**Kick-off: solar pool surface skimmer**

A pool-care brand that sells only online wants a solar-powered robot that floats around a private pool by itself and skims leaves, seeds and insects off the surface. Its customers now do this with a net. On machines of this kind its returns desk mostly sees cracked corners, wet electronics and units that sit stuck against a wall. We plan for 10,000 a year.

What it has to do:

- Fit within 620 x 540 x 210 mm and weigh under 6 kg empty, so that one person can lift it and it travels as one parcel.
- Take in twigs up to 15 mm thick, and keep seeds down to 2 mm. The owner empties up to 2.5 kg of wet catch by hand, without tools.
- Carry two standard chlorine tablets, 76 mm across and 28 mm thick, 0.4 kg together, in contact with the water.
- Run from an 18 V solar supply on 2.5 W, and keep going for 6 hours without sun.
- Work from 0 to 54 °C in full sun, in chlorinated or salt water.
- Get away from walls and corners with nothing installed in or around the pool.
- Stay at the surface if the hull leaks.
- Take a 100 N knock on any corner, and a 0.8 m drop in its carton.
- Stop all driven motion with one switch, show its state, and be visible after dark.
- Let a repair bench change the battery with hand tools. The battery must pass UN 38.3 for parcel carriage.

Our works has moulding presses, machine tools, sheet-metal equipment and an assembly line. Regular suppliers cover castings, extrusions, thermoformed and blown plastics, rubber and foam goods, textiles, springs, circuit boards, motors, cells and solar laminates.

---

**A channel between two hulls**

The catch decides the layout. Debris floats, so I want a wide mouth at the waterline and a tray just below it. A single flat hull at the memo's limits, 6 kg on 540 x 620 mm, would float on 6 / (0.54 x 0.62) = 18 mm of water. Any useful tray would hang under it and take the first knock from a pool step. Two narrow pontoons sit deeper. At about 65 mm wide and 530 mm long, they displace 2 x 0.65 x 5.3 x 0.75 = 5.2 litres at 75 mm draught. The tray then lies between them, its floor 5 mm above their bottoms, and the channel is 304 mm wide.

For thrust I compare a screw with a paddle wheel. A 60 mm screw would fit that draught, but its shaft and seal would always be under water, among hair and grass. A paddle's axle can lie above the water. I put both axles at 89 mm, 14 mm above the waterline. A paddle 70 mm across then dips about 21 mm.

One paddle at the stern pushes. A second at the bow sweeps the surface aft into the tray. One motor could drive both across the 424.5 mm between them, but then backing away from a wall would throw the catch out. So each paddle has its own motor, and the front one keeps sweeping while the rear one reverses.

**Walls**

Plain bumpers would leave the robot rubbing where it landed. I put a 65 mm wheel at each corner, standing 8 to 12 mm proud of the hull. The front pair is driven, turns outward, and rolls the robot along the wall. The hull is wider at the bow, so the driven wheels touch first. Square to a wall the two wheels cancel, and the rear paddle has to reverse. When it does so is left to firmware and pool trials.

**Torque**

Both motors are the same 6 V worm gearmotor, free at 210 rpm, giving 0.053 N m at 0.5 A.

- **Rear paddle.** I estimate 0.8 N of thrust astern at 180 rpm. At a lever of about 28 mm that takes 0.022 N m. Two equal gears of 31 teeth deliver 0.053 x 0.92 = 0.049 N m.
- **Front paddle.** It sweeps at 30 rpm, so 18 teeth drive 44 and give 0.053 x 2.44 x 0.92 = 0.12 N m. Rolling along a wall takes little: 0.2 N of push at a friction of 0.8 and a radius of 32.5 mm is 0.005 N m per wheel, or 0.01 N m at the axle after the 2:1 step.

Both gear pairs add up to 62 teeth, so the centre distance is 38.75 mm in each pontoon and one sealed motor pod serves both. The front pod lies to starboard and the rear one to port, which balances their weight.

The bumper spindles stand 31.5 mm ahead of the front axle. A mitre gear on each axle end turns an upright idler, and the idler's 36 spur teeth turn an 18-tooth pinion on the spindle. The wheels run at 60 rpm.

**Keeping water out**

The pontoons are open tubs in ASA, which stands sun and pool water, with 2.8 mm walls. Blow moulding would give a closed float, but not the seats for bushes, seals and gears inside it. At 10,000 a year, injection tools for the tubs, lids and deck are justified. Each tub is shut by a lid on a sponge gasket squeezed from 3 to 2 mm, 23 mm above the waterline. Lip seals guard the axles, and each motor has a second sealed housing of its own. Vents let the pontoons breathe as they cool; the motor housings have none.

Eight screws hold the deck from below. Six run up towers through the pontoons. They pass the lids 69 mm above the water, in a plain clamped joint that has no seal and relies on its height. Two sit in ledges at the bow, outside the gaskets. Foam blocks of about 2.1 litres in all fill the free length of the tubs, in case both are holed.

The board and battery could go in a pontoon, but a leak would then reach them first. I hang their box under a cover at the stern, more than 45 mm above the water. The on-off slider carries a magnet that works a reed switch through the unbroken cover. Off disables the drivers of both motors.

**Sun and battery**

Six hours at 2.5 W is 15 Wh. Two 18650 cells in series hold 7.4 x 2.6 = 19.2 Wh. The deck takes two 18 V, 7 W panels, so a fifth of full sun still gives 2.8 W before converter losses. The converter feeds the motors at any temperature, but the pack is charged only between 0 and 45 °C.

**Tray, tablets and paddles**

The tray is polypropylene, because it needs springy arms. Its flange overlaps the rails by 5.3 mm a side. Two square hooks bite 3.8 mm behind ribs on the pontoons. Pressing them in strains the arms by 1.5 x 2.9 x 3.8 / 62² = 0.4%. The floor is cloth of 70 threads an inch, a pitch of 0.36 mm, under a screwed grid.

The tablets ride in a drawer through the starboard pontoon. Its two tablet bays are at least 81 mm wide and 83 mm long at the bottom. The notch costs buoyancy, so the drawer carries its own foam block.

The paddles are sawn from an extruded ASA profile. Moulded along their 286 mm length, half a degree of draft would take 2.5 mm off each face of a 1.8 mm blade. The hubs are moulded round 316 stainless stub axles.

**Closing it up, and getting back in**

The pontoons come together over the two paddles. Then gears, pods, floats and lids go in from above. The deck is built separately with its panels, box and two tested looms. The leads are 2.6 mm thick and press through 2.2 mm throats in the deck's ribs, so they stay up while the deck is lowered. No lead crosses a moving joint. The motor plugs are reached from the channel.

For the battery, the bench removes twelve M3 screws and the cover, then the board, which lies over the pack, and a clamp. For a motor it removes the eight deck screws, a lid and the pod's two screws. A paddle is worse: the pontoons must be parted. The panel clips are glued, so changing a panel destroys them.

**Against the memo**

- Size: met, 559 x 489 x 186 mm over the wheels and deck.
- Mass: met, 5.0 kg by calculation.
- Twigs: met for room; jams are to be tested in a pool. The tightest place under the paddle is 18 mm, between the blades and the tray's arms; the tray's front wall stands 32 mm clear.
- Seeds: to be tested while the paddle sweeps, missed at rest. Behind and below, up to the pontoons' rims, no gap is wider than about 1 mm. But the bow is open for about 9 mm past each end of the paddle, so floating seeds may drift out when it stands still or the robot is lifted. A floating flap behind the paddle, like the weir in a wall skimmer, must shut the mouth to gaps under 2 mm whenever the paddle stops or water runs outward. Whether the slow paddle's flow opens it, a 15 mm twig still passes and the tray still slides out has to be tried.
- Emptying: met without tools, but not shown for 2.5 kg. The tray holds 2.85 x 2.09 x 0.43 = 2.6 litres to its rim, and the paddle, 4 mm higher, scrapes off any heap. A drained trayful has to be weighed, and the tray enlarged if it falls short. The rim lies under water, so the owner must lift the robot out first, up to 7.9 kg with catch and tablets.
- Tablets: met. The bays clear 76 mm, are 45 mm deep for the 28, and have their rim 26 mm under water.
- 18 V supply: met. The 2.5 W draw is to be tested.
- Six hours: met only by new cells on paper, 19.2 / 2.5 = 7.7 h. The surplus is 22% of their capacity, and ageing to the usual 80% takes nearly all of it, before losses and cold. The pack needs more capacity; open too for the hotter-rated cells that the next point asks for.
- 0 to 54 °C: to be tested for running, since the closed box gets hotter than the air in full sun; missed for charging above 45 °C. The pack needs cells rated for charge and discharge at the box's temperature on a sunny 54 °C day, which has to be measured first, and the charging limit raised to suit them. Such cells may hold less, so it has to be checked that after losses, cold and ageing they still give the 15 / 7.4 = 2.03 Ah that six hours take.
- Chlorinated or salt water: to be tested, above all the nitrile lip seals.
- Walls and corners: to be tested. There is no distance sensor, and nothing steers, so a robot that backs off square may return square. If it does, the rear paddle must be split into two driven halves.
- Leaking hull: to be tested. I expect it to float with the deck awash.
- 100 N knock: at the wheel's upper edge the front spindle sees 100 x 20.1 / 19 = 106 MPa, about half the 205 MPa at which 316 yields. The plastic that holds all four spindles is to be tested.
- Carton drop: to be tested.
- One switch, three indicators and four night lamps: met.
- Battery change: met. UN 38.3 is to be tested by the pack's supplier.

Two weak spots remain. The deck's wall presses only on the outer edge of each lid, and two gussets and one rib under the deck must hold the inner edge down on its gasket. How far the lid bows between them has to be worked out against the 1 mm of squeeze, and ribs added if it lifts. And a jammed bumper wheel overloads the short keyed land in its hub until the motor is cut. The 2.8 mm land must grow, or the front motor's 1 A limit come down, and then that needs a stall test.

I haven't yet put the flap, the larger, hotter-rated cells or the cure for the wheel hub into the model that follows. All three hold up its release.

design.py (build123d, millimetres) builds the pieces and their assembly, and ends with product, the parts list, where each made piece names the folder of its shop programs. Its other words: bodies: what moves as one, the first standing still; joins: how the copies of a body hold; joints: a tree, each at 0 in the pose drawn; after: joints that move first; holds_by: the pair that keeps a setting, or hand, or load; stops: copies that meet at the end of a range; couples: gears, screws, belts and cables; followers: pushed along until they touch; cables: drawn only; order: each copy with the way it comes from, and how far; show: about six seconds of the product at work; comes_out: pulls right out; limbs: a latch, tab or flap that bends as part of its piece; carries: the load of its use; yearly: how many are made in a year; spec: the ratings, loads, sizes and flows of such a product; drives: what moves each axis; balances: it walks, flies, swims or balances. Part 1 of 3:

FILE: design.py
"""Pool skimmer. x to starboard, y forward, z up; the pontoons stand on z = 0."""
import functools
import math

from build123d import *


# ---- hull lines
SEAM = 102                                  # deck meets pontoons
SIDE_X, SIDE_FLARE = 223.5, 0.04            # half beam at the seam amidships, and its growth toward the bow
STERN_Y, BOW_Y = -268.5, 270
STERN_R, BOW_R = 12, 23
CREASE_Z, LOW_LEAN, HIGH_LEAN = 125, 3, 9
ARCH = [(-290, 131), (-266, 147), (-230, 165), (-200, 174.5), (-170, 181), (-135, 184.5), (-85, 185.5), (0, 182), (100, 175), (200, 166), (290, 157)]  # shoulder top: y, z
SLOPE = [(-290, 141, 0.66), (-200, 123, 0.66), (-133, 118.5, 0.66), (0, 131, 0.56), (120, 139.5, 0.55), (222, 146.5, 0.57), (290, 153, 0.58)]  # shoulder's inner face: y, x at the seam, lean
SHOULDER_R, BLEND_R, STERN_EDGE_R = 6.5, 6, 4.5
SHOULDER_ENDS_R = (20, 9)                   # inner corners of a shoulder, fore and aft
STRIP_X, STRIP_Z, DECK_FALL, DECK_VEE = 33, 157.7, 0.082, 0.06  # centre strip, and the planes of the panels
STATIONS = [(STRIP_X, -145, 142.2, 240, 267, 114.5), (185, -139.5, 146, 227.5, 254, 125.5)]  # x; ridge y; stern z; bevel's top y; its foot y, z
STERN_EDGE_Y, STERN_LEAN = -254, 6
STERN_WALL = [(72, -265.5, 6), (92, -257.5, 6), (200, -257.5)]
HAND_NOTCH, HAND_LIP = (62, 50, 112), (85, 80, 96)  # half width at the seam, half width at the edge, z of the edge
DECK_WALL, RIB = 3, 1.3

# ---- bumper wheels and lenses
WHEEL_D, WHEEL_H, HUB_D = 65, 20, 50
FRONT_WHEEL, REAR_WHEEL = (212, 246, 129), (193.5, -248, 109)  # axis, underside
TREAD_COUNT, TREAD_ROWS, TREAD_DEPTH, HUB_SLOTS = 34, 7, 0.5, 6
REAR_NOTCH = (162, -218, 131)               # inner x, fore y, top
FRONT_SLOT = (175.5, 213, 236)              # inner x, aft y outboard, aft y inboard
SLOT_PLAY = 1.2
REAR_LENS = (171.5, 177, -232.5, 131, 139)  # inner x below and above, end y, bottom, top
FRONT_LENS = (191, 195, 228, SEAM, 111)
LENS_FLUTES, LENS_LIFT = 20, 0.5
REAR_LAMP, FRONT_LAMP, LAMP_D = (202.5, -238.5), (221, 256.5), 5

# ---- panels and window
PANEL = [(33.5, -139), (162.5, -133), (161.5, 222.5), (33.5, 234)]
PANEL_T, PANEL_GAPS = 3, (0.3, 0.45, 1.1, 0.45)  # aft, outboard, fore, inboard: the deck shrinks round the panel in the cold
TAB_YS, OUTER_TAB_YS = [-91.5 + 91.5 * k for k in range(4)], [-95 + 90.5 * k for k in range(4)]
TAB_W, CLIP_X, CLIP_STEM = 7, 29.5, 3.5
PANEL_OPENINGS, OPENING_XS = [(-122, -68), (-48, 52), (72, 208)], (48, 146)
JUNCTION = (70, -95)
WINDOW_YS, WINDOW_HALF, WINDOW_LAP, COLLAR = (-50, 197), (23.5, 14), 2.5, 13
HOOK_YS = (0, 150)

# ---- control cover: u across, v up the slope, w square to it
COVER_Y, COVER_Z, COVER_TILT = -197, 155, 13.5
COVER = [(52, -59.5, 6), (68, -53.5, 6), (121, -53.5, 3), (93, 54, 3)]
LABEL = [(45, -47.5, 6), (60, -40.5, 6), (106.5, -40.5, 3), (84.5, 41, 3)]
GASKET, GASKET_GROOVE = [(103, -40, 8), (83, 40, 8)], 2
SPONGE_T, SPONGE_W = 3, 3.2                 # all gaskets, free
COVER_SCREWS = [(0, -150.5), (0, -248.5)] + [(s * x, y) for x, y in ((28.5, -150.5), (87, -152), (102, -197), (111, -242.5), (36.5, -248.5)) for s in (-1, 1)]
FLANGE_T, COVER_T, LABEL_T, SCREW_RISE, INSERT_SINK = 3, 5.6, 0.5, 4.9, 0.6
WASHER_D, WASHER_T = 7, 0.5                 # captive on the cover's screws
INDICATORS, INDICATOR_D, PIPE_D, PIPE_COLLAR = [(u, 21.5) for u in (-19.5, 0, 19.5)], 4.4, 6.6, 8.4
SLIDER_V, SLIDER_TRAVEL, KNOB, KNOB_TOP = -2.5, 12, (8, 7), 11.5
SLIDER_L, SLIDER_W, SLIDER_CORE, SLIDER_T, CHANNEL_W, SLIDER_LIFT, SLIDER_PLAY = 33, 18.2, 7.8, 3, 0.6, 0.1, 0.25
DETENT_ROOT, DETENT_U, DETENT_T, DETENT_LIFT, NOSE_R, CAGE_WALL, CAGE_ROOF = -12, 18, 2.3, 2.8, 1.2, 1.5, 1.2

# ---- electronics
WELL, TROUGH, BOX_WALL = (76, 34.5, -19), (34.5, -4.6, 32.6, -29), 2.2
BATTERY, BATTERY_V, BATTERY_TOP, PAD_T = (67, 37, 19), 14, -9, 1.5
CLAMP_U, CLAMP_FOOT = 42.5, -14
BOARD, BOARD_T, BOARD_W = (54, -20, 31), 1.6, -6.1
BOARD_HOLES, BOARD_HOLE_D = [(u, v) for u in (-49, 49) for v in (-15.5, 26.5)], 3.2
SOCKET_V, BATTERY_SOCKET_U, SOCKET_BACK, REED_U = 5.5, -36, 0.8, 10
SEAL_V, SEAL_W, SEAL_PITCH, LEAD_D = 13, -11, 4.5, 2.6
VENT_D, VENT_HOLE, VENT_T, BOX_VENT = 10, 3, 0.3, (-62, -15)
LINK, LINK_L, LINK_RIB_Y = (7, 8.1), 28, -128  # a mated pair of JST JWPF two-way housings
PANEL_LINK, MOTOR_LINKS = (106, 156), {1: (138, 143), -1: (134, 156)}  # x, z

# ---- pontoons
INNER_X, INNER_DRAFT, OUTER_DRAFT, AFT_DRAFT, TUB_WALL, BILGE_R = 152, 1, 5, 3, 2.8, 4.5
LEDGE_Z, STERN_LEDGE_X = 96, 135
TOWERS, TOWER_TOP, TOWER_BORE, TOWER_DRAFT, LEDGE_SCREW, HULL_BOSS = [(188, -204), (191, -42), (194, 62)], 144, 10.4, 1.05, (168, 258), 8.6
LEDGE_DRAINS = [(145, -258), (182, 261)]
RELIEF = (208, 136, 222, 36)                # outer x, aft y, fore y, top of the relief under each bow, which trims the hull level
RIB_FOOT, LEAD_XS, LEAD_Z, LEAD_THROAT = 149, (173, 178), 153, 2.2
FLOAT_TOP, FLOAT_SIDES = 99.8, {            # y, z: each float ends short of its pod, and the starboard one passes over the drawer
    1: [(-60, 0), (82, 0), (84, SEAM), (-190, SEAM), (-189, 55), (-62, 55)], -1: [(-78, 0), (129, 0), (131, SEAM), (-80, SEAM)]}

# ---- lids of the pontoons
LIP, SHELF_Z, LID_PLAY, LID_WALL = 1.1, 98, 0.25, 2  # the rebate in the tub's rim
HOOD, HOOD_TOP, HOOD_DRAFT = (153.8, 210.5, -212.5, 245), 122, 2
BLISTER_X, BLISTER_R, STERN_RIBS = 169.5, 23.6, (176, 204)
LID_GROMMET, LID_VENT, HOLD_DOWN_Y, GUIDE_H = (165.5, 12), (197, 25), 185, 12  # the grommet's x and hole
LID_GATE = (10, 9)                          # y and width
GUSSET_X, GUSSET_TOP = 157.5, TOWER_TOP     # toe on the hood, and top at the sock
LID_Z, CAP_TOP = SEAM - LID_WALL, TOWER_TOP + LID_WALL

# ---- drawer and tray
DRAWER_Y, DRAWER_HALF, DRAWER_TOP, DRAWER_FLOOR = -115.5, 48.5, 49, 1.5
DRAWER_BAYS, DRAWER_TIP, DRAWER_END, DRAWER_RAIL = [(-116, -32), (-30, 28), (30, 118)], -151, 186, 4.1
SLOT_W, SLOT_PITCH, FINGER_HALF, FINGER_ZS = 5, 10, 28, (9, 31)
CROSS_RAIL, CROSS_WALL, CROSS_HALF, PEG_L = (48.6, 55.6, 38, 52), 1.5, 152.5, 10  # its tube: from the drawer's middle, and z
DRAWER_LATCH, TONGUE_ZS, TONGUE_BITE, LEAD_IN, DRAWER_HOLD = (123.5, 151.2, 155), (10, 32), 2.2, 30, 56  # root, bump, tip; flanks
TRAY_YS, TRAY_HALF, TRAY_FLOOR, TRAY_TOP, THIN = (-56, 156, 160, 243), 145.3, 5, 50, 2.2  # back, front wall's foot, its top, grip
TRAY_GRID, TRAY_CELL, TRAY_BAR = (4, 3), (58, 54), 10
MESH_T, MESH_MARGIN, MESH_HOLE, RETAINER_BOSS = 0.3, 5.5, 3.5, 11.5
RAIL_X, RAIL_END, FLARE_Y, FLARE, CATCH_Y, CATCH_FOOT = 146.5, 227.4, 205, 8, 225, 10
ARM_X, ARM_T, ARM_KNEE, ARM_ROOT, HOOK_BITE, GRIP_HALF = 144.6, 2.9, (180, 36), 162, 3.8, 60
BAFFLE_Y = -55

# ---- drives
AXLE_Z, REAR_AXLE_Y, FRONT_AXLE_Y = 89, -210, 214.5
PADDLE_R, PADDLE_HALF, BLADES, BLADE_T, PADDLE_BORE = 35, 143, 8, 1.8, 20
REAR_PADDLE_TURN = -11.5
SHAFT_D, SHAFT_FLAT, AXLE_FLAT = 6, 5.5, 4.8  # across the flats of motor shafts, spindles and the rear gear's seat, and across the other flats
GROOVE_D, GROOVE_W, CLIP_T = 4, 0.75, 0.7   # DIN 6799 size 4
LIP_SEAL, END_PLAY = (12, 4), 0.8           # shaft seal 6 x 12 x 4; over each spindle
PRESS, PLAY, BOND, LAND = 0.09, 0.1, 0.06, 7  # interference; play of a keyed bore, and of a glued seat; parallel length of a moulded bore
MODULE, PINION_Z, GEAR_Z, IDLER_Z, BEVEL_Z, BACKLASH = 1.25, 18, 44, 36, 20, 0.25
REAR_GEAR_Z = (PINION_Z + GEAR_Z) // 2      # two alike, on the centres of the front pair
BEVEL_TOE, BEVEL_HEEL, BEVEL_BACK, BEVEL_R = 8.3, 13.8, 21, 13.2  # from the apex
HUB_X, HUB_DEPTH, HUB_FLANGE_D = PADDLE_HALF + 2, 16, 27  # each paddle floats 1 either way between its bosses
BOSS_X, GEAR_X, GEAR_L, GEAR_W, PINION_L, PINION_W = 146, 157.3, 8, 6, 9, 7  # faces of the axles' bosses and gears; hubs' lengths and teeth's widths
BUSH_X = BOSS_X + LIP_SEAL[1] + 0.3
PADDLE_BUSH, SPINDLE_BUSH = (6.2, 9, 11, 1, 6.1), (5, 7.5, 10.5, 1.2, 7.7)  # bore, seat, flange, its thickness, length
JOURNAL_D, JOURNAL_L, JOURNAL_CHAMFER, SPINDLE_Z = 4.8, 7.5, 1.2, 55.7
SPINDLE_TOP, SPINDLE_POINT, SNUBBER_D = 157.5, (1.8, 5), 7  # the front spindle's point finds its wheel
IDLER_FOOT, PIN_L, PIN_THREAD, PIN_HEAD = 56.5, 25, (5, 9.5), (10, 4.5)  # shoulder screw 6 x 25 after ISO 7379
MOTOR_OFFSET = MODULE * (PINION_Z + GEAR_Z) / 2
IDLER_X = FRONT_WHEEL[0] - math.sqrt((MODULE * (PINION_Z + IDLER_Z) / 2) ** 2 - (FRONT_WHEEL[1] - FRONT_AXLE_Y) ** 2)
AXLE_START = HUB_X - HUB_DEPTH
HUB_GROOVE, HUB_FLAT = 4, 13                # lock the axle in the hub that is moulded round it
FRONT_AXLE, REAR_AXLE, AXLE_CHAMFER = (193, GEAR_L, AXLE_FLAT), (169, PINION_L, SHAFT_FLAT), 0.4  # end, its gear's length and flat
SPINDLE_L, REAR_SPINDLE_Z, REAR_SPINDLE_L = SPINDLE_TOP - SPINDLE_Z, REAR_WHEEL[2] - 1, WHEEL_H + 1.3
BEARING_TOP = FRONT_WHEEL[2] - 0.1          # of the front spindle's bush in the lid
GLAND_Z = BEARING_TOP - PADDLE_BUSH[4] - 0.3

# ---- motor pods: u toward the paddle, v up, w outboard from the floor
POD_X, POD_ROOM, POD_H, POD_WALL, POD_FLANGE, LID_T = 170, (-79, 16.5, 17.2), 28.2, 2.2, 6.2, 3
FOOT_US, FOOT_VS, FOOT_D = (-36, -58), (4, -12), 6.2  # the upper feet are screwed, and the lower ones stand on a ledge
POD_FEET = [(u, v) for u in FOOT_US for v in FOOT_VS]
POD_EARS, EAR_DEPTH, LID_RIB = [(u, v) for u in (9, -31, -71) for v in (-25, 25)], 10.8, 4.5
MOTOR_HOLES = [(u, v) for u in (9, -24) for v in (-9, 9)]  # JGY-370 gearmotor, M3 at 33 x 18
MOTOR_V, MOTOR_W, MOTOR_END, GROMMET_U, SEAL_BOSS, PAD_X = 3.5, 15, -65, -73, -3.5, 151.2
SMALL_PILOT, LARGE_PILOT = 2.35, 3.3        # for thread-forming screws of 2.9 and 4.2

COVER_PLANE = Plane((0, COVER_Y, COVER_Z), (1, 0, 0), (0, -math.sin(math.radians(COVER_TILT)), math.cos(math.radians(COVER_TILT))))
WINDOW_PLANE = Plane((0, 0, STRIP_Z), (1, 0, 0), (0, DECK_FALL, 1))


# ---------------------------------------------------------------- outlines and plain bodies
def tan(degrees):
    return math.tan(math.radians(degrees))


def level(z):
    return Plane.XY.offset(z)


def side_x(y):
    return SIDE_X + SIDE_FLARE * y


def inner_x(z):
    return INNER_X + tan(INNER_DRAFT) * (SEAM - z)


def panel_z(x, y):
    return STRIP_Z - DECK_FALL * y + DECK_VEE * max(abs(x) - STRIP_X, 0)


def seat_z(y):
    return COVER_Z + tan(COVER_TILT) * (y - COVER_Y)


def rounded(corners, plane=Plane.XY):
    """A closed wire through corners (u, v) or (u, v, radius)."""
    points, runs, edges = [Vector(*c[:2]) for c in corners], [], []
    for k, (p, c) in enumerate(zip(points, corners)):
        run = [p]
        if len(c) > 2 and c[2]:
            a, b = (points[k - 1] - p).normalized(), (points[(k + 1) % len(points)] - p).normalized()
            half = math.radians(a.get_angle(b)) / 2
            run = [p + a * (c[2] / math.tan(half)), p + (a + b).normalized() * (c[2] / math.sin(half) - c[2]), p + b * (c[2] / math.tan(half))]
        runs.append([plane.from_local_coords(q) for q in run])
    for run, following in zip(runs, runs[1:] + runs[:1]):
        if len(run) == 3:
            edges.append(Edge.make_three_point_arc(*run))
        edges.append(Edge.make_line(run[-1], following[0]))
    return Wire(edges)


def outline(corners, plane=Plane.XY):
    return Face(rounded(corners, plane))


def inset(corners, by):
    """Counter-clockwise corners moved inward by one distance, or by one for each side."""
    by, moved = by if isinstance(by, list) else [by] * len(corners), []
    for k, c in enumerate(corners):
        p = Vector(*c[:2])
        a, b = (p - Vector(*corners[k - 1][:2])).normalized(), (Vector(*corners[(k + 1) % len(corners)][:2]) - p).normalized()
        turn = a.cross(b).Z
        q = p + (b * by[k - 1] - a * by[k]) / turn
        radius = max(c[2] - math.copysign(1, turn) * (by[k] + by[k - 1]) / 2, 0.3) if len(c) > 2 and c[2] else 0
        moved.append((q.X, q.Y, radius))
    return moved


def rect(u0, u1, v0, v1, radius=0):
    return [(u0, v0, radius), (u1, v0, radius), (u1, v1, radius), (u0, v1, radius)]


def symmetric(half):
    return half + [(-c[0], *c[1:]) for c in half[::-1]]


def tapered(section, way, draft):
    """A prism that narrows along its way by the draft angle."""
    prism, neutral = Solid.extrude(section, way), Plane(section.center(), z_dir=way)
    return prism.draft([face for face in prism.faces() if abs(face.normal_at().dot(neutral.z_dir)) < 0.5], neutral, draft) if draft else prism


def drafted(corners, start, end, draft=0, plane=Plane.XY):
    """A prism that has the outline at start."""
    return tapered(outline(corners, plane.offset(start)), plane.z_dir * (end - start), draft)


def moulded_bore(section, low, high, land=LAND):
    """A bore that is parallel over a land in its middle, and opens toward both ends with the draft of its pins."""
    middle, flare = (low + high) / 2, (high - low - land) / 2
    mouths = [tapered(section.translate((0, 0, middle + way * land / 2)), (0, 0, way * flare), -20 if flare < 1 else -0.6) for way in (-1, 1)]
    return [Solid.extrude(section.translate((0, 0, middle - land / 2)), (0, 0, land)), *mouths]


def post(at, d, start, end, draft=0, plane=Plane.XY):
    """A round boss or hole that has the diameter d at start, and narrows toward end."""
    base, height = Plane(plane.from_local_coords((*at[:2], start)), plane.x_dir, plane.z_dir * math.copysign(1, end - start)), abs(end - start)
    return Solid.make_cone(d / 2, d / 2 - tan(draft) * height, height, base) if draft else Solid.make_cylinder(d / 2, height, base)


def pilot(at, mouth, bottom):
    """The cored hole of a small thread-forming screw."""
    return post(at, SMALL_PILOT, mouth, bottom, 0.6)


def rib(a, b, tip, root):
    """A rib from a to b, thickening from its tip to its root."""
    along = Vector(*b) - Vector(*a)
    return drafted(rect(0, along.length, -RIB / 2, RIB / 2), tip, root, -0.55, Plane(a, along, (0, 0, 1)))


def half_section(points):
    """What is revolved about z: corners (r, z)."""
    return outline(points, Plane.XZ)


def d_section(d, across, z=0):
    """A circle with a flat toward +x."""
    x = across - d / 2
    y = math.sqrt(d * d / 4 - x * x)
    return Face(Wire([Edge.make_three_point_arc((x, y, z), (-d / 2, 0, z), (x, -y, z)), Edge.make_line((x, -y, z), (x, y, z))]))


def keyed_bore(flat):
    return d_section(SHAFT_D + PLAY, flat + PLAY)


def polar(radius, degrees, z=0):
    return Vector(radius * math.cos(math.radians(degrees)), radius * math.sin(math.radians(degrees)), z)


def both(*solids):
    return [copy for s in solids for copy in (s, s.mirror(Plane.YZ))]


def largest(shape):
    return max(shape.solids(), key=lambda s: s.volume)


# ---------------------------------------------------------------- deck
def hull_plan(z, t):
    """The starboard shoulder's outline at height z, t inside the skin."""
    lean = tan(LOW_LEAN) * (min(z, CREASE_Z) - SEAM) + tan(HIGH_LEAN) * max(z - CREASE_Z, 0) + t
    aft, fore = STERN_Y + tan(HIGH_LEAN) * (z - SEAM) + t, BOW_Y - lean
    return [(100, aft), (side_x(aft) - lean, aft, STERN_R - t), (side_x(fore) - lean, fore, BOW_R - t), (100, fore)]


def shoulder(t):
    """The starboard shoulder, t inside the skin: leaning sides, arched top, sloping inner face, rounded all over."""
    prism = Solid.make_loft([rounded(hull_plan(z, t), level(z)) for z in (80 - t, CREASE_Z, 200)], ruled=True)
    near = [(ARCH[max(k - 1, 0)], ARCH[min(k + 1, len(ARCH) - 1)]) for k in range(len(ARCH))]
    arch = [(90, y, z - t * math.hypot(1, (b[1] - a[1]) / (b[0] - a[0]))) for (y, z), (a, b) in zip(ARCH, near)]
    above = Wire([Edge.make_spline(arch), *Wire.make_polygon([arch[-1], (90, 290, 210), (90, -290, 210), arch[0]], close=False).edges()])
    inboard = []
    for z in (70, 205):
        line = [(x + lean * (z - SEAM) + t * math.hypot(1, lean), y, z) for y, x, lean in SLOPE]
        inboard.append(Wire([Edge.make_spline(line, parameters=[p[1] + 290 for p in line]), *Wire.make_polygon([line[-1], (80, 290, z), (80, -290, z), line[0]], close=False).edges()]))
    body = largest(prism.cut(Solid.extrude(Face(above), (160, 0, 0))).cut(Solid.make_loft(inboard, ruled=True)))
    for end, radius in zip((1, -1), SHOULDER_ENDS_R):
        body = body.fillet(radius - t, [e for e in body.edges() if end * (box := e.bounding_box()).center().Y > 245 and box.max.X < 195 and box.size.Z > 20])
    return body.fillet(SHOULDER_R - t, body.faces().filter_by(GeomType.EXTRUSION).sort_by(SortBy.AREA)[-1].edges())


def middle_deck(t):
    """The deck between the shoulders, t inside the skin: stern slope, panel planes, bow bevel, and the stern wall with its bulge."""
    sections, low = [], 85 - t
    for x, ridge, stern, brow, nose, chin in [(-x, *row) for x, *row in STATIONS[::-1]] + STATIONS:
        fall = (panel_z(x, ridge) - stern) / (ridge - STERN_EDGE_Y)
        corners = [(-280, low), (nose + tan(5) * (chin - low), low), (nose, chin, 6), (brow, panel_z(x, brow), 8), (ridge, panel_z(x, ridge), 25), (-280, stern - fall * (STERN_EDGE_Y + 280))]
        sections.append(rounded(inset(corners, [0, t, t, t, t, 0]), Plane.YZ.offset(x)))
    plan = inset(symmetric(STERN_WALL + [(200, 300)]), t)
    stern_wall = Solid.make_loft([rounded([(x, y + tan(STERN_LEAN) * (z - SEAM), r) for x, y, r in plan], level(z)) for z in (70, 200)], ruled=True)
    body = largest(Solid.make_loft(sections, ruled=True) & stern_wall)
    return body.fillet(STERN_EDGE_R - t, [e for e in body.edges() if (box := e.bounding_box()).max.Y < -240 and box.min.Z > 130])


def on_panel(corners, lift):
    """Corners in plan, laid in the starboard panel's plane."""
    return Wire.make_polygon([(x, y, STRIP_Z - DECK_FALL * y + DECK_VEE * (x - STRIP_X) + lift) for x, y, *_ in corners])


@functools.cache
def deck_body(t):
    """The whole deck as a solid, t inside the skin, with the recesses of the panels and the cover."""
    shoulders, middle = both(shoulder(t)), middle_deck(t)
    body = largest(middle.fuse(*shoulders))
    if not t:
        valley = [e for e in body.edges() if 120 < abs((p := e @ 0.5).X) < 184 and p.Z > 86 and middle.shell().distance_to(p) < 0.01 and shoulders[p.X < 0].shell().distance_to(p) < 0.01]
        body = body.fillet(BLEND_R, valley)
    recess = Solid.make_loft([on_panel(inset(PANEL, [-gap - draft - t for gap in PANEL_GAPS]), lift) for draft, lift in ((0, -PANEL_T - 0.1 - t), (0.3, 4))], ruled=True)
    seat = [rounded(inset(symmetric(COVER), -gap - t), COVER_PLANE).translate((0, 0, z)) for gap, z in ((0.3, -t), (0.9, 9))]
    return largest(body.cut(*both(recess), Solid.make_loft(seat, ruled=True)))


def below_rim():
    """All that lies under the deck's lower edge, with the hand notch aft and the hand lip forward."""
    ends = []
    for (wide, narrow, z), y in ((HAND_NOTCH, -400), (HAND_LIP, 0)):
        ends.append(drafted(symmetric([(330, 40), (330, SEAM), (wide, SEAM, 3), (narrow, z, 3)]), -y, -y - 400, 0, Plane.XZ))
    return largest(ends[0].fuse(ends[1]))


def corner_notches():
    """Starboard: the rear wheel's notch, and the notches of both lenses."""
    x, y, top = REAR_NOTCH
    notches = [drafted(rect(x, 270, -300, y), top, 90, -3)]
    for (x_low, x_high, y, low, high), way in ((REAR_LENS, -1), (FRONT_LENS, 1)):
        step = (x_high - x_low) / (high - low)
        sections = [rounded(rect(x_high - step * drop, 265, *sorted((y - way * drop / 15, way * 300))), level(high - drop)) for drop in (0, high - low + 2)]
        notches.append(Solid.make_loft(sections, ruled=True))
    return notches


def front_slot():
    """Starboard: the front wheel's slot, widening forward."""
    x, outer_y, inner_y = FRONT_SLOT
    plan = drafted([(x, inner_y, 3), (190, outer_y), (260, outer_y), (260, 400), (x - 14, 400)], 100, 180)
    low, high = FRONT_WHEEL[2] - SLOT_PLAY, FRONT_WHEEL[2] + WHEEL_H + SLOT_PLAY
    return largest(plan & drafted(rect(140, 280, low, high), -outer_y + 1, -401, -0.55, Plane.XZ))


def panel_tabs():
    """Starboard: the tabs over the panel's outer edge, and the windows that free their undersides."""
    x = PANEL[1][0]
    tabs = [Solid.make_loft([on_panel(rect(x - 3 + g, x + 3.5 - g, y - TAB_W / 2 + g, y + TAB_W / 2 - g), lift) for g, lift in ((0, -1), (0.3, 1.5))], ruled=True) for y in OUTER_TAB_YS]
    windows = [Solid.make_loft([on_panel(rect(x - 3.3 - g, x + 0.7 + g / 4, y - TAB_W / 2 - 0.3 - g, y + TAB_W / 2 + 0.3 + g), lift) for g, lift in ((0.5, -8), (0, 0.05))], ruled=True) for y in OUTER_TAB_YS]
    return tabs, windows


def window_plan(by=0):
    return inset(symmetric([(WINDOW_HALF[0], WINDOW_YS[0], 9), (WINDOW_HALF[1], WINDOW_YS[1], 9)]), by)


def window_shaft(by, depth, draft):
    """The window's outline taken straight down from the deck."""
    return Solid.make_loft([rounded(window_plan(by + tan(draft) * drop), WINDOW_PLANE).translate((0, 0, -drop)) for drop in (-0.5, depth)], ruled=True)


def boss(at, d, bore, bottom, grip, *ribs):
    """A boss that hangs from the deck; its bore is parallel where it grips, and runs on up to the wall."""
    top = bottom + 45
    return post(at, d, bottom, top, -0.55).fuse(*ribs).cut(post(at, bore, bottom, bottom + grip), post(at, bore, bottom + grip, top, 0.7))


def link_places():
    """The plug pairs of both panels and both motors: x, y, z of their middles."""
    return [(s * PANEL_LINK[0], LINK_RIB_Y, PANEL_LINK[1]) for s in (1, -1)] + [(s * x, TOWERS[2][1] if s > 0 else LINK_RIB_Y, z) for s, (x, z) in MOTOR_LINKS.items()]


def link_fork(x, y, z):
    """The slots in a rib that leave two springy jaws to pinch a plug pair."""
    half, mouth, top = LINK[0] / 2 - 0.04, z - LINK[1] / 2 - 2, z + LINK[1] / 2
    slots = [symmetric([(half + 1, mouth), (half, mouth + 2), (half, top)])] + [[(s * (half + u), v) for u, v in ((1.5, mouth), (3.3, mouth), (3.1, top), (1.7, top))] for s in (-1, 1)]
    return [drafted([(x + u, v) for u, v in slot], -y - 3, -y + 3, 0, Plane.XZ) for slot in slots]


def lead_fork(x, y, z, foot):
    """The slot in a rib that keeps a lead: its jacket squeezes through the throat, and cannot drop out."""
    half = LEAD_D / 2
    slot = symmetric([(half + 0.5, foot - 1), (LEAD_THROAT / 2, z - half), (half, z - 0.5), (half, z + half + 0.2)])
    return drafted([(x + u, v) for u, v in slot], -y - 3, -y + 3, 0, Plane.XZ)


@functools.cache
def make_deck():
    front_boss, rear_boss = FRONT_WHEEL[2] + WHEEL_H + END_PLAY, REAR_SPINDLE_Z + REAR_SPINDLE_L + END_PLAY + SPINDLE_BUSH[3]
    under = [boss(at, HULL_BOSS, LARGE_PILOT, CAP_TOP, 14, rib((at[0] if k == 0 else 164, at[1]), (235, at[1]), RIB_FOOT, 190)) for k, at in enumerate(TOWERS)]
    braces = [rib(REAR_WHEEL[:2], tuple(Vector(REAR_WHEEL[:2]) + polar(24, a)), REAR_LENS[4] + 4, 175) for a in (0, 125, 180, 270)]
    under += [boss(LEDGE_SCREW, HULL_BOSS, LARGE_PILOT, SEAM, 14), boss(FRONT_WHEEL, 11, SNUBBER_D, front_boss, LAND), boss(REAR_WHEEL, 11, SPINDLE_BUSH[1], rear_boss, LAND, *braces)]
    under += [post((CLIP_X, y), 7, panel_z(0, y) - 9, panel_z(0, y), -1) for y in TAB_YS]
    under += [rib((166, HOLD_DOWN_Y), (235, HOLD_DOWN_Y), HOOD_TOP + 0.1, 180), rib((96, LINK_RIB_Y), (144, LINK_RIB_Y), PANEL_LINK[1] - 5, 180)]
    under = both(*under) + [rib((-150, BAFFLE_Y), (150, BAFFLE_Y), SEAM + 0.5, 180)] + both(rib((24, TOWERS[2][1]), (168, TOWERS[2][1]), MOTOR_LINKS[1][1] - 5, 170))
    under += [post((x, y), 7.6, seat_z(y) - 9, seat_z(y), -1) for x, y in COVER_SCREWS] + [window_shaft(WINDOW_LAP - 2.2, COLLAR, 0.7)]
    tabs, tab_windows = panel_tabs()
    holes = [post((CLIP_X, y), CLIP_STEM, 120, 180) for y in TAB_YS]
    holes += [lead_fork(x, at[1], LEAD_Z, RIB_FOOT) for x in LEAD_XS for at in TOWERS[1:]] + [lead_fork(FRONT_LAMP[0], HOLD_DOWN_Y, HOOD_TOP + 4, HOOD_TOP)]
    holes += [drafted(rect(*OPENING_XS, *ys, 8), 125, 185) for ys in PANEL_OPENINGS]
    holes += [post(REAR_WHEEL, SPINDLE_BUSH[1] + 0.7, rear_boss, rear_boss + 0.6, 30)]
    holes = both(*holes, *tab_windows) + [slot for at in link_places() for slot in link_fork(*at)] + [post((x, y), 4, seat_z(y) + 3, seat_z(y) - 7.4) for x, y in COVER_SCREWS]  # M3 heat-set inserts
    holes += [window_shaft(WINDOW_LAP, COLLAR + 2, -0.7), Solid.extrude(outline(rect(-WELL[0] - 5, WELL[0] + 5, -WELL[1] - 3, WELL[1] + 4, 7), COVER_PLANE).translate((0, 0, 1)), (0, 0, -6))]
    with BuildPart() as deck:
        add([deck_body(0), *both(*tabs)])
        add(deck_body(DECK_WALL).cut(*under), mode=Mode.SUBTRACT)
        add(below_rim(), mode=Mode.SUBTRACT)
        add(both(*(notch.cut(post(REAR_WHEEL, 14, rear_boss - 0.1, 150)) for notch in corner_notches()), front_slot().cut(post(FRONT_WHEEL, 14, front_boss - 0.1, 160))), mode=Mode.SUBTRACT)
        add(holes, mode=Mode.SUBTRACT)
    return deck.part


# ---------------------------------------------------------------- pontoons
def tub_plan(z, t):
    """The starboard pontoon's outline at height z, t inside the skin: its nose flares inward to funnel the surface."""
    drop = SEAM - z
    lean, aft, fore = tan(OUTER_DRAFT) * drop, STERN_Y + 0.5 + tan(AFT_DRAFT) * drop, BOW_Y - 0.5 - 0.02 * drop - 0.0013 * drop ** 2
    radius = BOW_R - 0.5 * lean
    flare = fore - side_x(fore - radius) + lean + radius * math.sqrt(2)  # y - x along the flare
    tip, step = (flare + SIDE_X - lean) / (1 - SIDE_FLARE), fore - 17
    return inset([(inner_x(z), aft, 8), (side_x(aft) - lean, aft, STERN_R), (tip - flare, tip, radius), (step - flare, step, 12), (inner_x(z), step - 3.5, 6)], t)


@functools.cache
def tub(t):
    top = SEAM + t
    body = Solid.make_loft([rounded(tub_plan(z, t), level(z)) for z in (t, (t + top) / 2, top)])
    body = body.fillet(BILGE_R - t, body.faces().sort_by(Axis.Z)[0].edges())
    ledges = [[(STERN_LEDGE_X, -247, 4), (STERN_LEDGE_X, STERN_Y, 7), (166, STERN_Y, 4), (166, -247, 4)], [(INNER_X + 1, 238, 4), (208, 238, 4), (208, BOW_Y, 4), (INNER_X + 1, BOW_Y, 15)]]
    return largest(body.fuse(*(drafted(inset(ledge, t), top, LEDGE_Z + t, 3) for ledge in ledges)))


def tower(at, grow, bottom, top):
    """The bore of a screw tower, grown outward."""
    return post(at, TOWER_BORE + 2 * grow + 2 * tan(TOWER_DRAFT) * (TOWER_TOP - bottom), bottom, top, TOWER_DRAFT)


def drawer_notch(t=0, draft=0):
    """The drawer's way through the starboard pontoon, grown by t; it widens outboard."""
    half, top = DRAWER_HALF + t, DRAWER_TOP + 1.3 + t
    section = symmetric([(half + tan(draft) * (top + 30), -30), (half, top)])
    return drafted([(DRAWER_Y + y, z) for y, z in section], INNER_X - 2, 260, -0.55, Plane.YZ)


def bow_relief(t=0):
    """The hollow under the gear bay, grown by t; it is open to the channel, so it holds no air."""
    x, aft, fore, top = RELIEF
    hollow = drafted(rect(130, x + t, aft - t, fore + t, 6 + t), -1, top + t, 1.5)
    return hollow.fillet(2 + t, hollow.faces().sort_by(Axis.Z)[-1].edges())


def drawer_rails():
    """In the starboard notch: the rails under the drawer's flanges, and the lugs that its tongues catch behind."""
    top, middle = DRAWER_TOP - THIN - 0.6, sum(TONGUE_ZS) / 2
    sections = [(DRAWER_END - 0.2, top - THIN, top), (INNER_X + 11, middle - THIN / 2, middle + THIN / 2)]
    return [drafted(rect(*sorted(DRAWER_Y + way * (DRAWER_HALF + d) for d in (-DRAWER_RAIL, 1.5)), *zs), end, INNER_X - 3, -0.55, Plane.YZ) for end, *zs in sections for way in (-1, 1)]


def wall_rib(corners, tip=RAIL_X):
    """A rib on the pontoon's inner wall, with this outline (y, z) at its tip."""
    return drafted(corners, tip, INNER_X + 3, -0.7, Plane.YZ)


def tray_rails():
    """Both rails flare at their mouth. A rib under the mouth bars the wrong way in, and the tray's hook catches behind it."""
    back, low, high = TRAY_YS[0] - 2.5, TRAY_TOP - THIN - 0.3, TRAY_TOP + 0.5
    fall = FLARE * (CATCH_Y - FLARE_Y) / (RAIL_END - FLARE_Y)
    lower = [(back, low - 2), (FLARE_Y, low - 2), (CATCH_Y, low - 2 - fall), (CATCH_Y, CATCH_FOOT), (RAIL_END, CATCH_FOOT), (RAIL_END, low - FLARE), (FLARE_Y, low), (back, low)]
    upper = [(back, high), (FLARE_Y, high), (RAIL_END, high + FLARE), (RAIL_END, high + FLARE + 2.3), (FLARE_Y, high + 2.3), (back, high + 2.3)]
    return [wall_rib(lower), wall_rib(upper), wall_rib(rect(back + 0.3, back + 2.3, low - 1, high + 1.5), RAIL_X + 0.3)]


def rail_peg(way):
    """The cross-shaped peg in the end of a drawer rail."""
    inner, outer, low, high = CROSS_RAIL
    y, z, tip = DRAWER_Y + way * (inner + outer) / 2, (low + high) / 2, CROSS_HALF - PEG_L
    wide, tall = ((b - a) / 2 - CROSS_WALL - 0.2 for a, b in ((inner, outer), (low, high)))
    peg = wall_rib(rect(y - 0.7, y + 0.7, z - tall, z + tall), tip).fuse(wall_rib(rect(y - wide, y + wide, z - 0.7, z + 0.7), tip))
    return largest(peg & drafted(rect(y - wide + 0.6, y + wide - 0.6, z - tall + 0.6, z + tall - 0.6), tip, INNER_X + 4, -25, Plane.YZ))


def pod_place(side):
    """The front pod lies in the starboard pontoon, the rear one in the port pontoon."""
    y = FRONT_AXLE_Y - MOTOR_OFFSET if side > 0 else REAR_AXLE_Y + MOTOR_OFFSET
    return Plane((side * POD_X, y, AXLE_Z), (0, side, 0), (side, 0, 0))


def pod_screws(side):
    return [(p.Y, p.Z) for p in (pod_place(side).from_local_coords((u, FOOT_VS[0])) for u in FOOT_US)]


def pod_seat(side):
    """The pod slides along a ledge until its feet meet the stop, which sets the mesh. The last rib keeps the motor's gear on its shaft."""
    y = lambda u: pod_place(side).origin.Y + side * u
    x, top, stop = POD_X - 4, AXLE_Z + FOOT_VS[1] - FOOT_D / 2 - 0.15, FOOT_US[0] + FOOT_D / 2 + 1
    return [rib((x, y(FOOT_US[1] - 8)), (x, y(stop)), top, 0), rib((INNER_X, y(FOOT_US[1])), (x, y(FOOT_US[1])), top - 2, 0),
            rib((INNER_X, y(stop)), (x + 1.5, y(stop)), AXLE_Z + FOOT_VS[0] + 3, 0), rib((INNER_X, y(0)), (GEAR_X - 1.15, y(0)), AXLE_Z + 4, 0)]


def wall_holes(side):
    """Through the inner wall: for each axle the seat of its seal and, behind that, of its bush; and the holes of the pod's screws."""
    seal, seat, shoulder = LIP_SEAL[0] / 2, PADDLE_BUSH[1] / 2, BUSH_X + PADDLE_BUSH[3]
    steps = [(0, BOSS_X - 2), (seal + 0.4, BOSS_X - 2), (seal + 0.4, BOSS_X), (seal, BOSS_X + 0.6), (seal, shoulder), (seat + 0.35, shoulder), (seat, shoulder + 0.6), (seat, INNER_X + 5), (0, INNER_X + 5)]
    bores = [Location(Plane.YZ) * Solid.revolve(half_section(steps), 360, Axis.Z).translate((y, AXLE_Z, 0)) for y in (REAR_AXLE_Y, FRONT_AXLE_Y)]
    return bores + [post(at, 3.1, 140, INNER_X + 5, 0, Plane.YZ) for at in pod_screws(side)]


def pontoon_posts():
    """The posts of the front spindle and the idler: place, top, foot, outside, bore, its parallel length, and where the inboard rib ends."""
    idler, insert = (IDLER_X, FRONT_AXLE_Y), PIN_THREAD[0] + 1
    return [(FRONT_WHEEL[:2], SPINDLE_Z - SPINDLE_BUSH[3], 0, SPINDLE_BUSH[1] + 3.2, SPINDLE_BUSH[1], LAND, idler),
            (idler, IDLER_FOOT - 0.2, RELIEF[3], insert + 5.2, insert, PIN_THREAD[1], (INNER_X - 2, FRONT_AXLE_Y))]


def rebate():
    """The seat of the lid and its gasket, inside the tub's rim."""
    return Solid.make_loft([rounded(tub_plan(z, LIP), level(z)) for z in (SHELF_Z, SEAM + 0.5)], ruled=True)


def lid_gate_notch():
    """In the rebate's lip, above the gasket: room for what is left of the lid's gate."""
    y, width = LID_GATE
    return drafted(rect(INNER_X - 1, INNER_X + LIP + 1, y - width / 2 - 2, y + width / 2 + 2), LID_Z - 0.4, SEAM + 0.5, -3)


@functools.cache
def pontoon(side):
    """Either pontoon, drawn to starboard."""
    outside = [post((y, AXLE_Z), LIP_SEAL[0] + 4.6, BOSS_X, INNER_X + 2, -2, Plane.YZ) for y in (REAR_AXLE_Y, FRONT_AXLE_Y)]
    outside += [post(at, 7, PAD_X, INNER_X + 2, 0, Plane.YZ) for at in pod_screws(side)] + tray_rails() + [rail_peg(way) for way in (-1, 1)]
    outside += [wall_rib(rect(BAFFLE_Y + y - 0.9, BAFFLE_Y + y + 0.9, TRAY_TOP + 2, SEAM - 2), RAIL_X + 1) for y in (-2.3, 2.3)]
    inside = [bow_relief(TUB_WALL - 0.4), *pod_seat(side)] + [drawer_notch(TUB_WALL - 0.4, 1)] * (side > 0)
    holes = [tower(at, 0, -1, TOWER_TOP - TUB_WALL) for at in TOWERS] + [post(at, 4.5, TOWER_TOP - 5, TOWER_TOP + 1) for at in TOWERS]
    holes += [post(at, 4.5, LEDGE_Z - 1, SEAM) for at in (LEDGE_SCREW, *LEDGE_DRAINS)]
    holes += wall_holes(side) + [bow_relief()] + [drawer_notch().cut(*drawer_rails())] * (side > 0)
    posts, bores = [], []
    for at, top, foot, outer, bore, grip, inboard in pontoon_posts():
        posts += [post(at, outer, top, foot, -0.55), rib(at, (240, at[1]), top - 4, 0), rib(at, inboard, top - 5, 0)]
        bores += [post(at, bore, top, top - grip), post(at, bore, top - grip, foot, 0.7), post(at, bore + 0.7, top, top - 0.6, 30)]
    inside += posts[0].fuse(*posts[1:]).cut(*bores).solids()
    with BuildPart() as hull:
        add([tub(0), *outside])
        add(tub(TUB_WALL).cut(*inside), mode=Mode.SUBTRACT)
        add([rebate(), lid_gate_notch()], mode=Mode.SUBTRACT)
        add([tower(at, 2.2, 1, TOWER_TOP) for at in TOWERS])
        add(holes, mode=Mode.SUBTRACT)
    return hull.part


def make_starboard_pontoon():
    return pontoon(1)


@functools.cache
def make_port_pontoon():
    return mirror(pontoon(-1), Plane.YZ)


def gasket_plan(t):
    return tub_plan(SHELF_Z, LIP + LID_PLAY + t)


@functools.cache
def make_pontoon_gasket():
    """The lid squeezes it by a third on the rebate's shelf; turned over, it fits the port pontoon."""
    with BuildPart() as gasket:
        with BuildSketch():
            add(outline(gasket_plan(0)))
            add(outline(gasket_plan(SPONGE_W)), mode=Mode.SUBTRACT)
        extrude(amount=SPONGE_T, dir=(0, 0, 1))
    return gasket.part


def hood(side, t):
    """What stands on the lid's plate, t inside its skin: the hood over pod and gears, a sock on each tower, and to port a blister over the rear gear."""
    foot = LID_Z + 1 - t
    shell = drafted(inset(rect(*HOOD, 5), t), foot, HOOD_TOP - t, HOOD_DRAFT)
    parts = [shell.fillet(3 - t, shell.faces().sort_by(Axis.Z)[-1].edges())] + [tower(at, 2.5 + LID_WALL - t, foot, CAP_TOP - t) for at in TOWERS]
    if side < 0:
        room = drafted(rect(HOOD[0] + t, BLISTER_X - t, STERN_Y, 0), foot, HOOD_TOP, HOOD_DRAFT)
        parts.append(largest(room & post((REAR_AXLE_Y, AXLE_Z), 2 * (BLISTER_R - t), INNER_X, POD_X + 1, 0, Plane.YZ)))
    return largest(parts[0].fuse(*parts[1:]))


def bevel_fork():
    """A box that hangs from the hood and straddles the axle. It holds the mitre gear at its distance from the idler, wherever the paddle floats."""
    back, toe, half, tip = IDLER_X - BEVEL_BACK - 0.35, IDLER_X - BEVEL_TOE + 0.35, BEVEL_R + 1.6, AXLE_Z - 4
    room, slot = rect(back, toe, FRONT_AXLE_Y - half, FRONT_AXLE_Y + half), SHAFT_D / 2 + 0.5
    box = drafted(inset(room, -1.7), tip, HOOD_TOP - 1, -0.55)
    way = drafted([(FRONT_AXLE_Y + y, *more) for y, *more in symmetric([(slot + 0.8, tip - 0.5), (slot, tip + 1.5), (slot - 0.1, AXLE_Z + slot - 0.1, slot - 0.3)])], back - 4, toe + 4, 0, Plane.YZ)
    return largest(box.cut(drafted(room, tip, HOOD_TOP, 0.55), drafted(inset(room, -0.8), tip, tip + 2, 25), way))


def spindle_bore():
    """In the lid's front tower: the seat of the lip seal from below, and of the bush from above."""
    seal, seat, top = LIP_SEAL[0] / 2, PADDLE_BUSH[1] / 2, BEARING_TOP - PADDLE_BUSH[3]
    mouth = GLAND_Z - LIP_SEAL[1] - 0.3
    steps = [(0, LID_Z - 1), (seal + 0.6, LID_Z - 1), (seal + 0.35, mouth - 0.6), (seal, mouth), (seal, GLAND_Z), (seat, GLAND_Z), (seat, top - 0.6), (seat + 0.35, top), (0, top)]
    return Solid.revolve(half_section(steps), 360, Axis.Z).translate(FRONT_WHEEL[:2])


def socket_bore():
    """The blind seat of the rear spindle's lower bush."""
    top = REAR_SPINDLE_Z - SPINDLE_BUSH[3]
    return post(REAR_WHEEL, SPINDLE_BUSH[1], top, top - LAND - 0.3).fuse(post(REAR_WHEEL, SPINDLE_BUSH[1] + 0.7, top, top - 0.6, 30))


def lid_grommet_at(side):
    return LID_GROMMET[0], pod_place(side).origin.Y + side * GROMMET_U


def sock_gusset(at):
    """Braces the hood against a sock, and so holds the lid's inner edge down on its gasket."""
    x, y = at[0] - TOWER_BORE / 2 - 2.5 - LID_WALL, at[1]
    slope = [(GUSSET_X, HOOD_TOP - 1), (at[0], HOOD_TOP - 1), (at[0], GUSSET_TOP), (x, GUSSET_TOP), (GUSSET_X + 0.1, HOOD_TOP + 1)]
    return largest(rib((HOOD[0], y), at, GUSSET_TOP, HOOD_TOP - 1) & drafted(slope, -y - 3, -y + 3, 0, Plane.XZ))


@functools.cache
def pontoon_lid(side):
    """Either lid, drawn to starboard. The deck's wall bears on its outer edge, and the hull screws clamp its socks and its tab."""
    (x, y), socket = LEDGE_SCREW, REAR_SPINDLE_Z - SPINDLE_BUSH[3]
    above = [post(FRONT_WHEEL, LIP_SEAL[0] + 4, BEARING_TOP - PADDLE_BUSH[3], LID_Z + 1, -1), post(REAR_WHEEL, SPINDLE_BUSH[1] + 4.4, socket, LID_Z + 1, -1)]
    for at in TOWERS:  # fins that lead the deck's bosses home before the spindles enter their bushes
        funnel = [post(at, HULL_BOSS + 0.3, CAP_TOP, RIB_FOOT, -1), post(at, HULL_BOSS + 0.4, RIB_FOOT, CAP_TOP + GUIDE_H + 1, -18)]
        above += [rib(*(tuple(Vector(at) + polar(r, a)) for r in (3, 9)), CAP_TOP + GUIDE_H, CAP_TOP - 0.5).cut(*funnel) for a in range(45, 360, 90)]
    above += [sock_gusset(at) for at in TOWERS[1:]]
    below = [bevel_fork(), post(LEDGE_SCREW, HULL_BOSS, LID_Z + 1, LEDGE_Z + TUB_WALL, 1), post(REAR_WHEEL, SPINDLE_BUSH[1] + 4.4, LID_Z + 1, socket - LAND - 2.3, 1)]
    below += [rib((u, STERN_Y + 10), (u, TOWERS[0][1] + 7), AXLE_Z, HOOD_TOP - 1).cut(drafted(rect(u - 2, u + 2, STERN_Y, HOOD[2] + 1.4), LID_Z + 1, HOOD_TOP)) for u in STERN_RIBS]
    below += [rib(*((u, REAR_WHEEL[1]) for u in STERN_RIBS), AXLE_Z + 4, LID_Z + 1)]
    ribs = [rib((HOOD[0], at[1]), (HOOD[1], at[1]), LID_Z, HOOD_TOP).cut(tower(at, 2.5, LID_Z - 1, HOOD_TOP), post(at, 22, LID_Z, LID_Z + 8, 20)) for at in TOWERS[1:]]
    holes = [spindle_bore(), socket_bore(), post(lid_grommet_at(side), LID_GROMMET[1], HOOD_TOP - 3, HOOD_TOP + 1), post(LID_VENT, VENT_HOLE, HOOD_TOP - 3, HOOD_TOP + 1)]
    holes += [post(at, 4.5, TOWER_TOP - 1, CAP_TOP) for at in TOWERS] + [post(LEDGE_SCREW, 4.5, LEDGE_Z, SEAM + 1)]
    with BuildPart() as lid:
        add([drafted(plan, LID_Z, SEAM) for plan in (tub_plan(LID_Z, LIP + LID_PLAY), rect(x - 6, x + 6, y - 14, y + 6, 5.9))])
        add([hood(side, 0), *above])
        add(hood(side, LID_WALL).cut(post(FRONT_WHEEL, LIP_SEAL[0] + 5.4, HOOD_TOP, LID_Z, 0.6), *ribs), mode=Mode.SUBTRACT)
        add(below)
        add(holes, mode=Mode.SUBTRACT)
    return lid.part


def make_starboard_lid():
    return pontoon_lid(1)


@functools.cache
def make_port_lid():
    return mirror(pontoon_lid(-1), Plane.YZ)


@functools.cache
def hull_float(side):
    """Either float, drawn to starboard: they keep a holed hull afloat."""
    def plan(z, inner, outer):
        return outline([(inner, -200), (side_x(-200) - outer, -200), (side_x(200) - outer, 200), (inner, 200)], level(z))

    gap = LIP + LID_PLAY + SPONGE_W + 0.6
    with BuildPart() as block:
        loft([plan(z, inner_x(z) + gap, tan(OUTER_DRAFT) * (SEAM - z) + gap) for z in (TUB_WALL, FLOAT_TOP)], ruled=True)
        add(drafted(FLOAT_SIDES[side], INNER_X, 240, 0, Plane.YZ), mode=Mode.INTERSECT)
        add([tower(at, 2.8, 0, FLOAT_TOP + 1) for at in TOWERS[1:]], mode=Mode.SUBTRACT)
    return block.part


def make_starboard_float():
    return hull_float(1)


@functools.cache
def make_port_float():
    return mirror(hull_float(-1), Plane.YZ)


@functools.cache
def make_baffle():
    """The debris chamber's back wall, drawn lying: x across, y up."""
    end, foot, low = INNER_X - 0.7, TRAY_TOP + 3, TRAY_TOP + 0.8
    with BuildPart() as baffle:
        extrude(outline(symmetric([(RAIL_X - 1, low), (RAIL_X - 1, foot), (end, foot), (end, SEAM + 0.3)]), level(-THIN / 2)), THIN, dir=(0, 0, 1))
        add([rib((-140, y), (140, y), 6, 0) for y in (foot + 1, SEAM - 3)])
        add([rib((x, foot + 1), (x, SEAM - 3), 5.5, 0) for x in (-139, -70, 0, 70, 139)])
    return baffle.part


def cross_rail_section():
    """Outline and hollow, from the drawer's middle line: a tube with two lips, between which the drawer's flange runs."""
    inner, outer, low, high = CROSS_RAIL
    tip, floor, roof = DRAWER_HALF - DRAWER_RAIL, DRAWER_TOP - THIN - 0.5, high - CROSS_WALL
    lips = [(tip, high), (tip, roof), (inner, roof), (inner, floor), (tip, floor), (tip, floor - CROSS_WALL - 0.2), (inner, floor - CROSS_WALL - 0.2)]
    return [(inner, low), (outer, low), (outer, high), *lips], [c[:2] for c in inset(rect(*CROSS_RAIL), CROSS_WALL)]

@functools.cache
def make_drawer_rail():
    """Guides the drawer across the channel."""
    section, hollow = cross_rail_section()
    with BuildPart() as rail:
        with BuildSketch(Plane.YZ):
            add(outline(section))
            add(outline(hollow), mode=Mode.SUBTRACT)
        extrude(amount=CROSS_HALF, both=True)
    return rail.part


# ---------------------------------------------------------------- fittings of the deck
@functools.cache
def make_starboard_panel():
    x, y = JUNCTION
    with BuildPart() as panel:
        extrude(Face(on_panel(PANEL, -0.1)), PANEL_T, dir=(0, 0, -1))
        extrude(Face(on_panel(rect(x - 12, x + 12, y - 12, y + 12), -PANEL_T)), 8, dir=(0, 0, -1))  # potted junction
    return panel.part


@functools.cache
def make_port_panel():
    return mirror(make_starboard_panel(), Plane.YZ)


@functools.cache
def panel_clip():
    """Its stem stands upright; the head lies on the strip and laps over the panel."""
    with BuildPart() as clip:
        add(drafted(rect(-2.2, 6, -TAB_W / 2, TAB_W / 2, 0.6), 0.05, 2.2, 8, Plane((0, 0, 0), (1, 0, 0), WINDOW_PLANE.z_dir)))
        revolve(half_section([(0, 1), (0, -8), (CLIP_STEM / 2 - 0.4, -8), ((CLIP_STEM - BOND) / 2, -7.2), ((CLIP_STEM - BOND) / 2, 1)]), Axis.Z)
    return clip.part


def make_starboard_clip():
    return panel_clip()


@functools.cache
def make_port_clip():
    return mirror(panel_clip(), Plane.YZ)


def hook_planes():
    """For each snap hook of the window: x outward from the opening's edge, z along that edge."""
    taper = (WINDOW_HALF[1] - WINDOW_HALF[0]) / (WINDOW_YS[1] - WINDOW_YS[0])
    return [Plane((WINDOW_HALF[0] + taper * (y - WINDOW_YS[0]) - WINDOW_LAP, y, 0), (1, -taper, 0), (-taper, -1, 0)) for y in HOOK_YS]


@functools.cache
def make_window():
    catch = -COLLAR - 0.05
    hook = [(-1.9, 0.5), (-1.3, catch - 3), (-0.4, catch - 3), (0.75, catch - 0.5), (0.75, catch), (-0.1, catch), (-0.25, 0.5)]
    with BuildPart() as window:
        add(drafted(window_plan(), 0, 2.6, 1.5))
        fillet(window.faces().sort_by(Axis.Z)[-1].edges(), 1.6)
        add(drafted(window_plan(WINDOW_LAP + 0.5), 0, -3, 3).cut(drafted(window_plan(WINDOW_LAP + 2.2), 0, -3, -3)))
        add(both(*(Solid.make_loft([rounded([(x, y) for x, y in hook], plane.offset(z)) for z in (-7, 7)], ruled=True) & drafted(rect(0, 40, y - 6.5, y + 6.5), 1, -20, 1) for plane, y in zip(hook_planes(), HOOK_YS))))
    return window.part


def lens_path(lens, z, t, short=0.25):
    """The hull's corner at height z and t inside the skin, from the lens's inner end to its end on the side."""
    x_low, x_high, y, low, high = lens
    way, corners = math.copysign(1, y), hull_plan(z, t)
    corner = corners[2 if way > 0 else 1]
    end_y = y - way * ((high - z) / 15 - short)
    ends = (x_high - (x_high - x_low) * (high - z) / (high - low) + short, corner[1]), (corner[0] + SIDE_FLARE * (end_y - corner[1]), end_y)
    first, arc, second, _ = rounded([ends[0], corner, ends[1]], level(z)).edges()
    return Wire([first, arc, second])


def lens_band(lens, sections):
    """A band round the corner through sections (z, outer t, inner t, how far short of the notch's ends)."""
    wires = []
    for z, outer, inner, short in sections:
        a, b = lens_path(lens, z, outer, short), lens_path(lens, z, inner, short)
        wires.append(Wire([*a.edges(), Edge.make_line(a @ 1, b @ 1), *b.edges(), Edge.make_line(b @ 0, a @ 0)]))
    return Solid.make_loft(wires, ruled=True)


@functools.cache
def corner_lens(lens, lamp):
    """A fluted lens, with a rim that is glued behind the deck's wall and an eye for its lamp."""
    low, high, behind = lens[3] + LENS_LIFT, lens[4] - 0.05, DECK_WALL + 0.05
    root, crest, back = (lens_path(lens, low, t, -1) for t in (0.75, 0.2, 2.6))
    flutes = [Edge.make_three_point_arc(root @ (k / LENS_FLUTES), crest @ ((k + 0.5) / LENS_FLUTES), root @ ((k + 1) / LENS_FLUTES)) for k in range(LENS_FLUTES)]
    foot, head = (Vector(*hull_plan(z, 0)[2 if lens[2] > 0 else 1][:2], z) for z in (low, high))
    with BuildPart() as glass:
        add(Solid.extrude(Face(Wire([*flutes, Edge.make_line(root @ 1, back @ 1), *back.edges(), Edge.make_line(back @ 0, root @ 0)])), head - foot))
        add(lens_band(lens, [(z, -1, 4, 0.25) for z in (low, high)]), mode=Mode.INTERSECT)
        add(lens_band(lens, [(high - 1.8, 1.8, 5.2, 1), (high - 0.1, 1.8, 4.85, 1.1)]))
        add(lens_band(lens, [(high - 1, behind, 4.8, 1.5), (high + 3, behind, 4.05, 1.7)]))
        add(post(lamp, LAMP_D + 3.6, high - 1.8, high + 0.4, 2))
        add(post(lamp, LAMP_D + BOND, low, high + 4), mode=Mode.SUBTRACT)
    return glass.part


def make_starboard_rear_lens():
    return corner_lens(REAR_LENS, REAR_LAMP)


def make_starboard_front_lens():
    return corner_lens(FRONT_LENS, FRONT_LAMP)


@functools.cache
def make_port_rear_lens():
    return mirror(make_starboard_rear_lens(), Plane.YZ)


@functools.cache
def make_port_front_lens():
    return mirror(make_starboard_front_lens(), Plane.YZ)


# ---------------------------------------------------------------- control cover and electronics
def cover_screw_planes():
    """Under each screw's head, in the cover's coordinates; the screws stand upright."""
    up = COVER_PLANE.to_local_coords(COVER_PLANE.origin + Vector(0, 0, 1))
    return [Plane(COVER_PLANE.to_local_coords(Vector(x, y, seat_z(y) + SCREW_RISE)), (1, 0, 0), up) for x, y in COVER_SCREWS]


def cover_holes(w):
    """Where the screws pass the height w."""
    return [tuple(p.origin + p.z_dir * ((w - p.origin.Z) / p.z_dir.Z))[:2] for p in cover_screw_planes()]


def along_slide(half, v=SLIDER_V):
    """An outline that is symmetric about the slider's line, from its corners on one side."""
    return [(u, v - h) for u, h in half] + [(u, v + h) for u, h in half[::-1]]


def cage_room():
    """The slider's channel. Each side rises to a crest midway, so the noses throw the slider to off or to on."""
    side, end, throw = SLIDER_W / 2 + SLIDER_PLAY, (SLIDER_L + SLIDER_TRAVEL) / 2 + 0.8, SLIDER_TRAVEL / 2 - 0.2
    deep = side + DETENT_LIFT + SLIDER_PLAY
    return [(-end, side), (DETENT_U - 12, side), (DETENT_U - 8, deep), (DETENT_U - throw, deep), (DETENT_U, side), (DETENT_U + throw, deep), (DETENT_U + 9.5, deep)]


def cage_plan(grow=0):
    room = cage_room()
    return inset(along_slide(room[:3] + room[-1:]), -CAGE_WALL - grow)


def knob_slot(play):
    half, side = (SLIDER_TRAVEL + KNOB[0]) / 2 + play, KNOB[1] / 2 + 0.2 + play / 4
    return rect(-half, half, SLIDER_V - side, SLIDER_V + side, 0.8)


@functools.cache
def make_control_cover():
    cage_end = min(c[0] for c in cage_plan())
    with BuildPart() as cover:
        add(drafted(symmetric(COVER), 0, COVER_T, 1.2))
        fillet(cover.faces().sort_by(Axis.Z)[-1].edges(), 1)
        add(drafted(inset(symmetric(COVER), 1.5), 0, FLANGE_T, 3), mode=Mode.SUBTRACT)
        extrude(outline(inset(symmetric(LABEL), -0.2), level(COVER_T - LABEL_T)), 1, dir=(0, 0, 1), mode=Mode.SUBTRACT)
        add(drafted(well_plan(-0.4), FLANGE_T, -3, 2).cut(drafted(well_plan(-2.1), FLANGE_T, -3, -1)))  # pilots the cover in the well, and keeps it flat
        add(drafted(cage_plan(2), FLANGE_T, CHANNEL_W - 1.8, 2))  # the switch's pocket is closed below
        add(drafted(cage_plan(BOND), CHANNEL_W, COVER_T, -1), mode=Mode.SUBTRACT)
        add(drafted(rect(cage_end - 0.8, cage_end + 1, SLIDER_V - 2.5, SLIDER_V + 2.5), FLANGE_T, COVER_T, -1), mode=Mode.SUBTRACT)  # clears the cage's gate
        with Locations(*((u, v, FLANGE_T) for u, v in INDICATORS)):
            Cylinder((PIPE_D + BOND) / 2, 10, mode=Mode.SUBTRACT)
        for seat, mouth, at in zip(cover_screw_planes(), cover_holes(COVER_T), cover_holes(FLANGE_T + 0.9)):
            add([largest(post(mouth, WASHER_D + 0.5, FLANGE_T, COVER_T + 1, -1).split(seat)), post(at, 3.7, 0, COVER_T)], mode=Mode.SUBTRACT)
    return cover.part


@functools.cache
def make_switch_cage():
    """Cemented into the cover over the slider, flush with the label's seat; the ends of its slot stop the knob."""
    top = COVER_T - LABEL_T
    with BuildPart() as cage:
        add(drafted(cage_plan(), CHANNEL_W, top, -1))
        add(drafted(along_slide(cage_room()), CHANNEL_W, top - CAGE_ROOF, 0.6), mode=Mode.SUBTRACT)
        add(drafted(knob_slot(0), top - CAGE_ROOF, top), mode=Mode.SUBTRACT)
    return cage.part


def label_cuts():
    """The knob's slot, and the diameter of the lamp windows."""
    return knob_slot(0.4), INDICATOR_D + 0.3
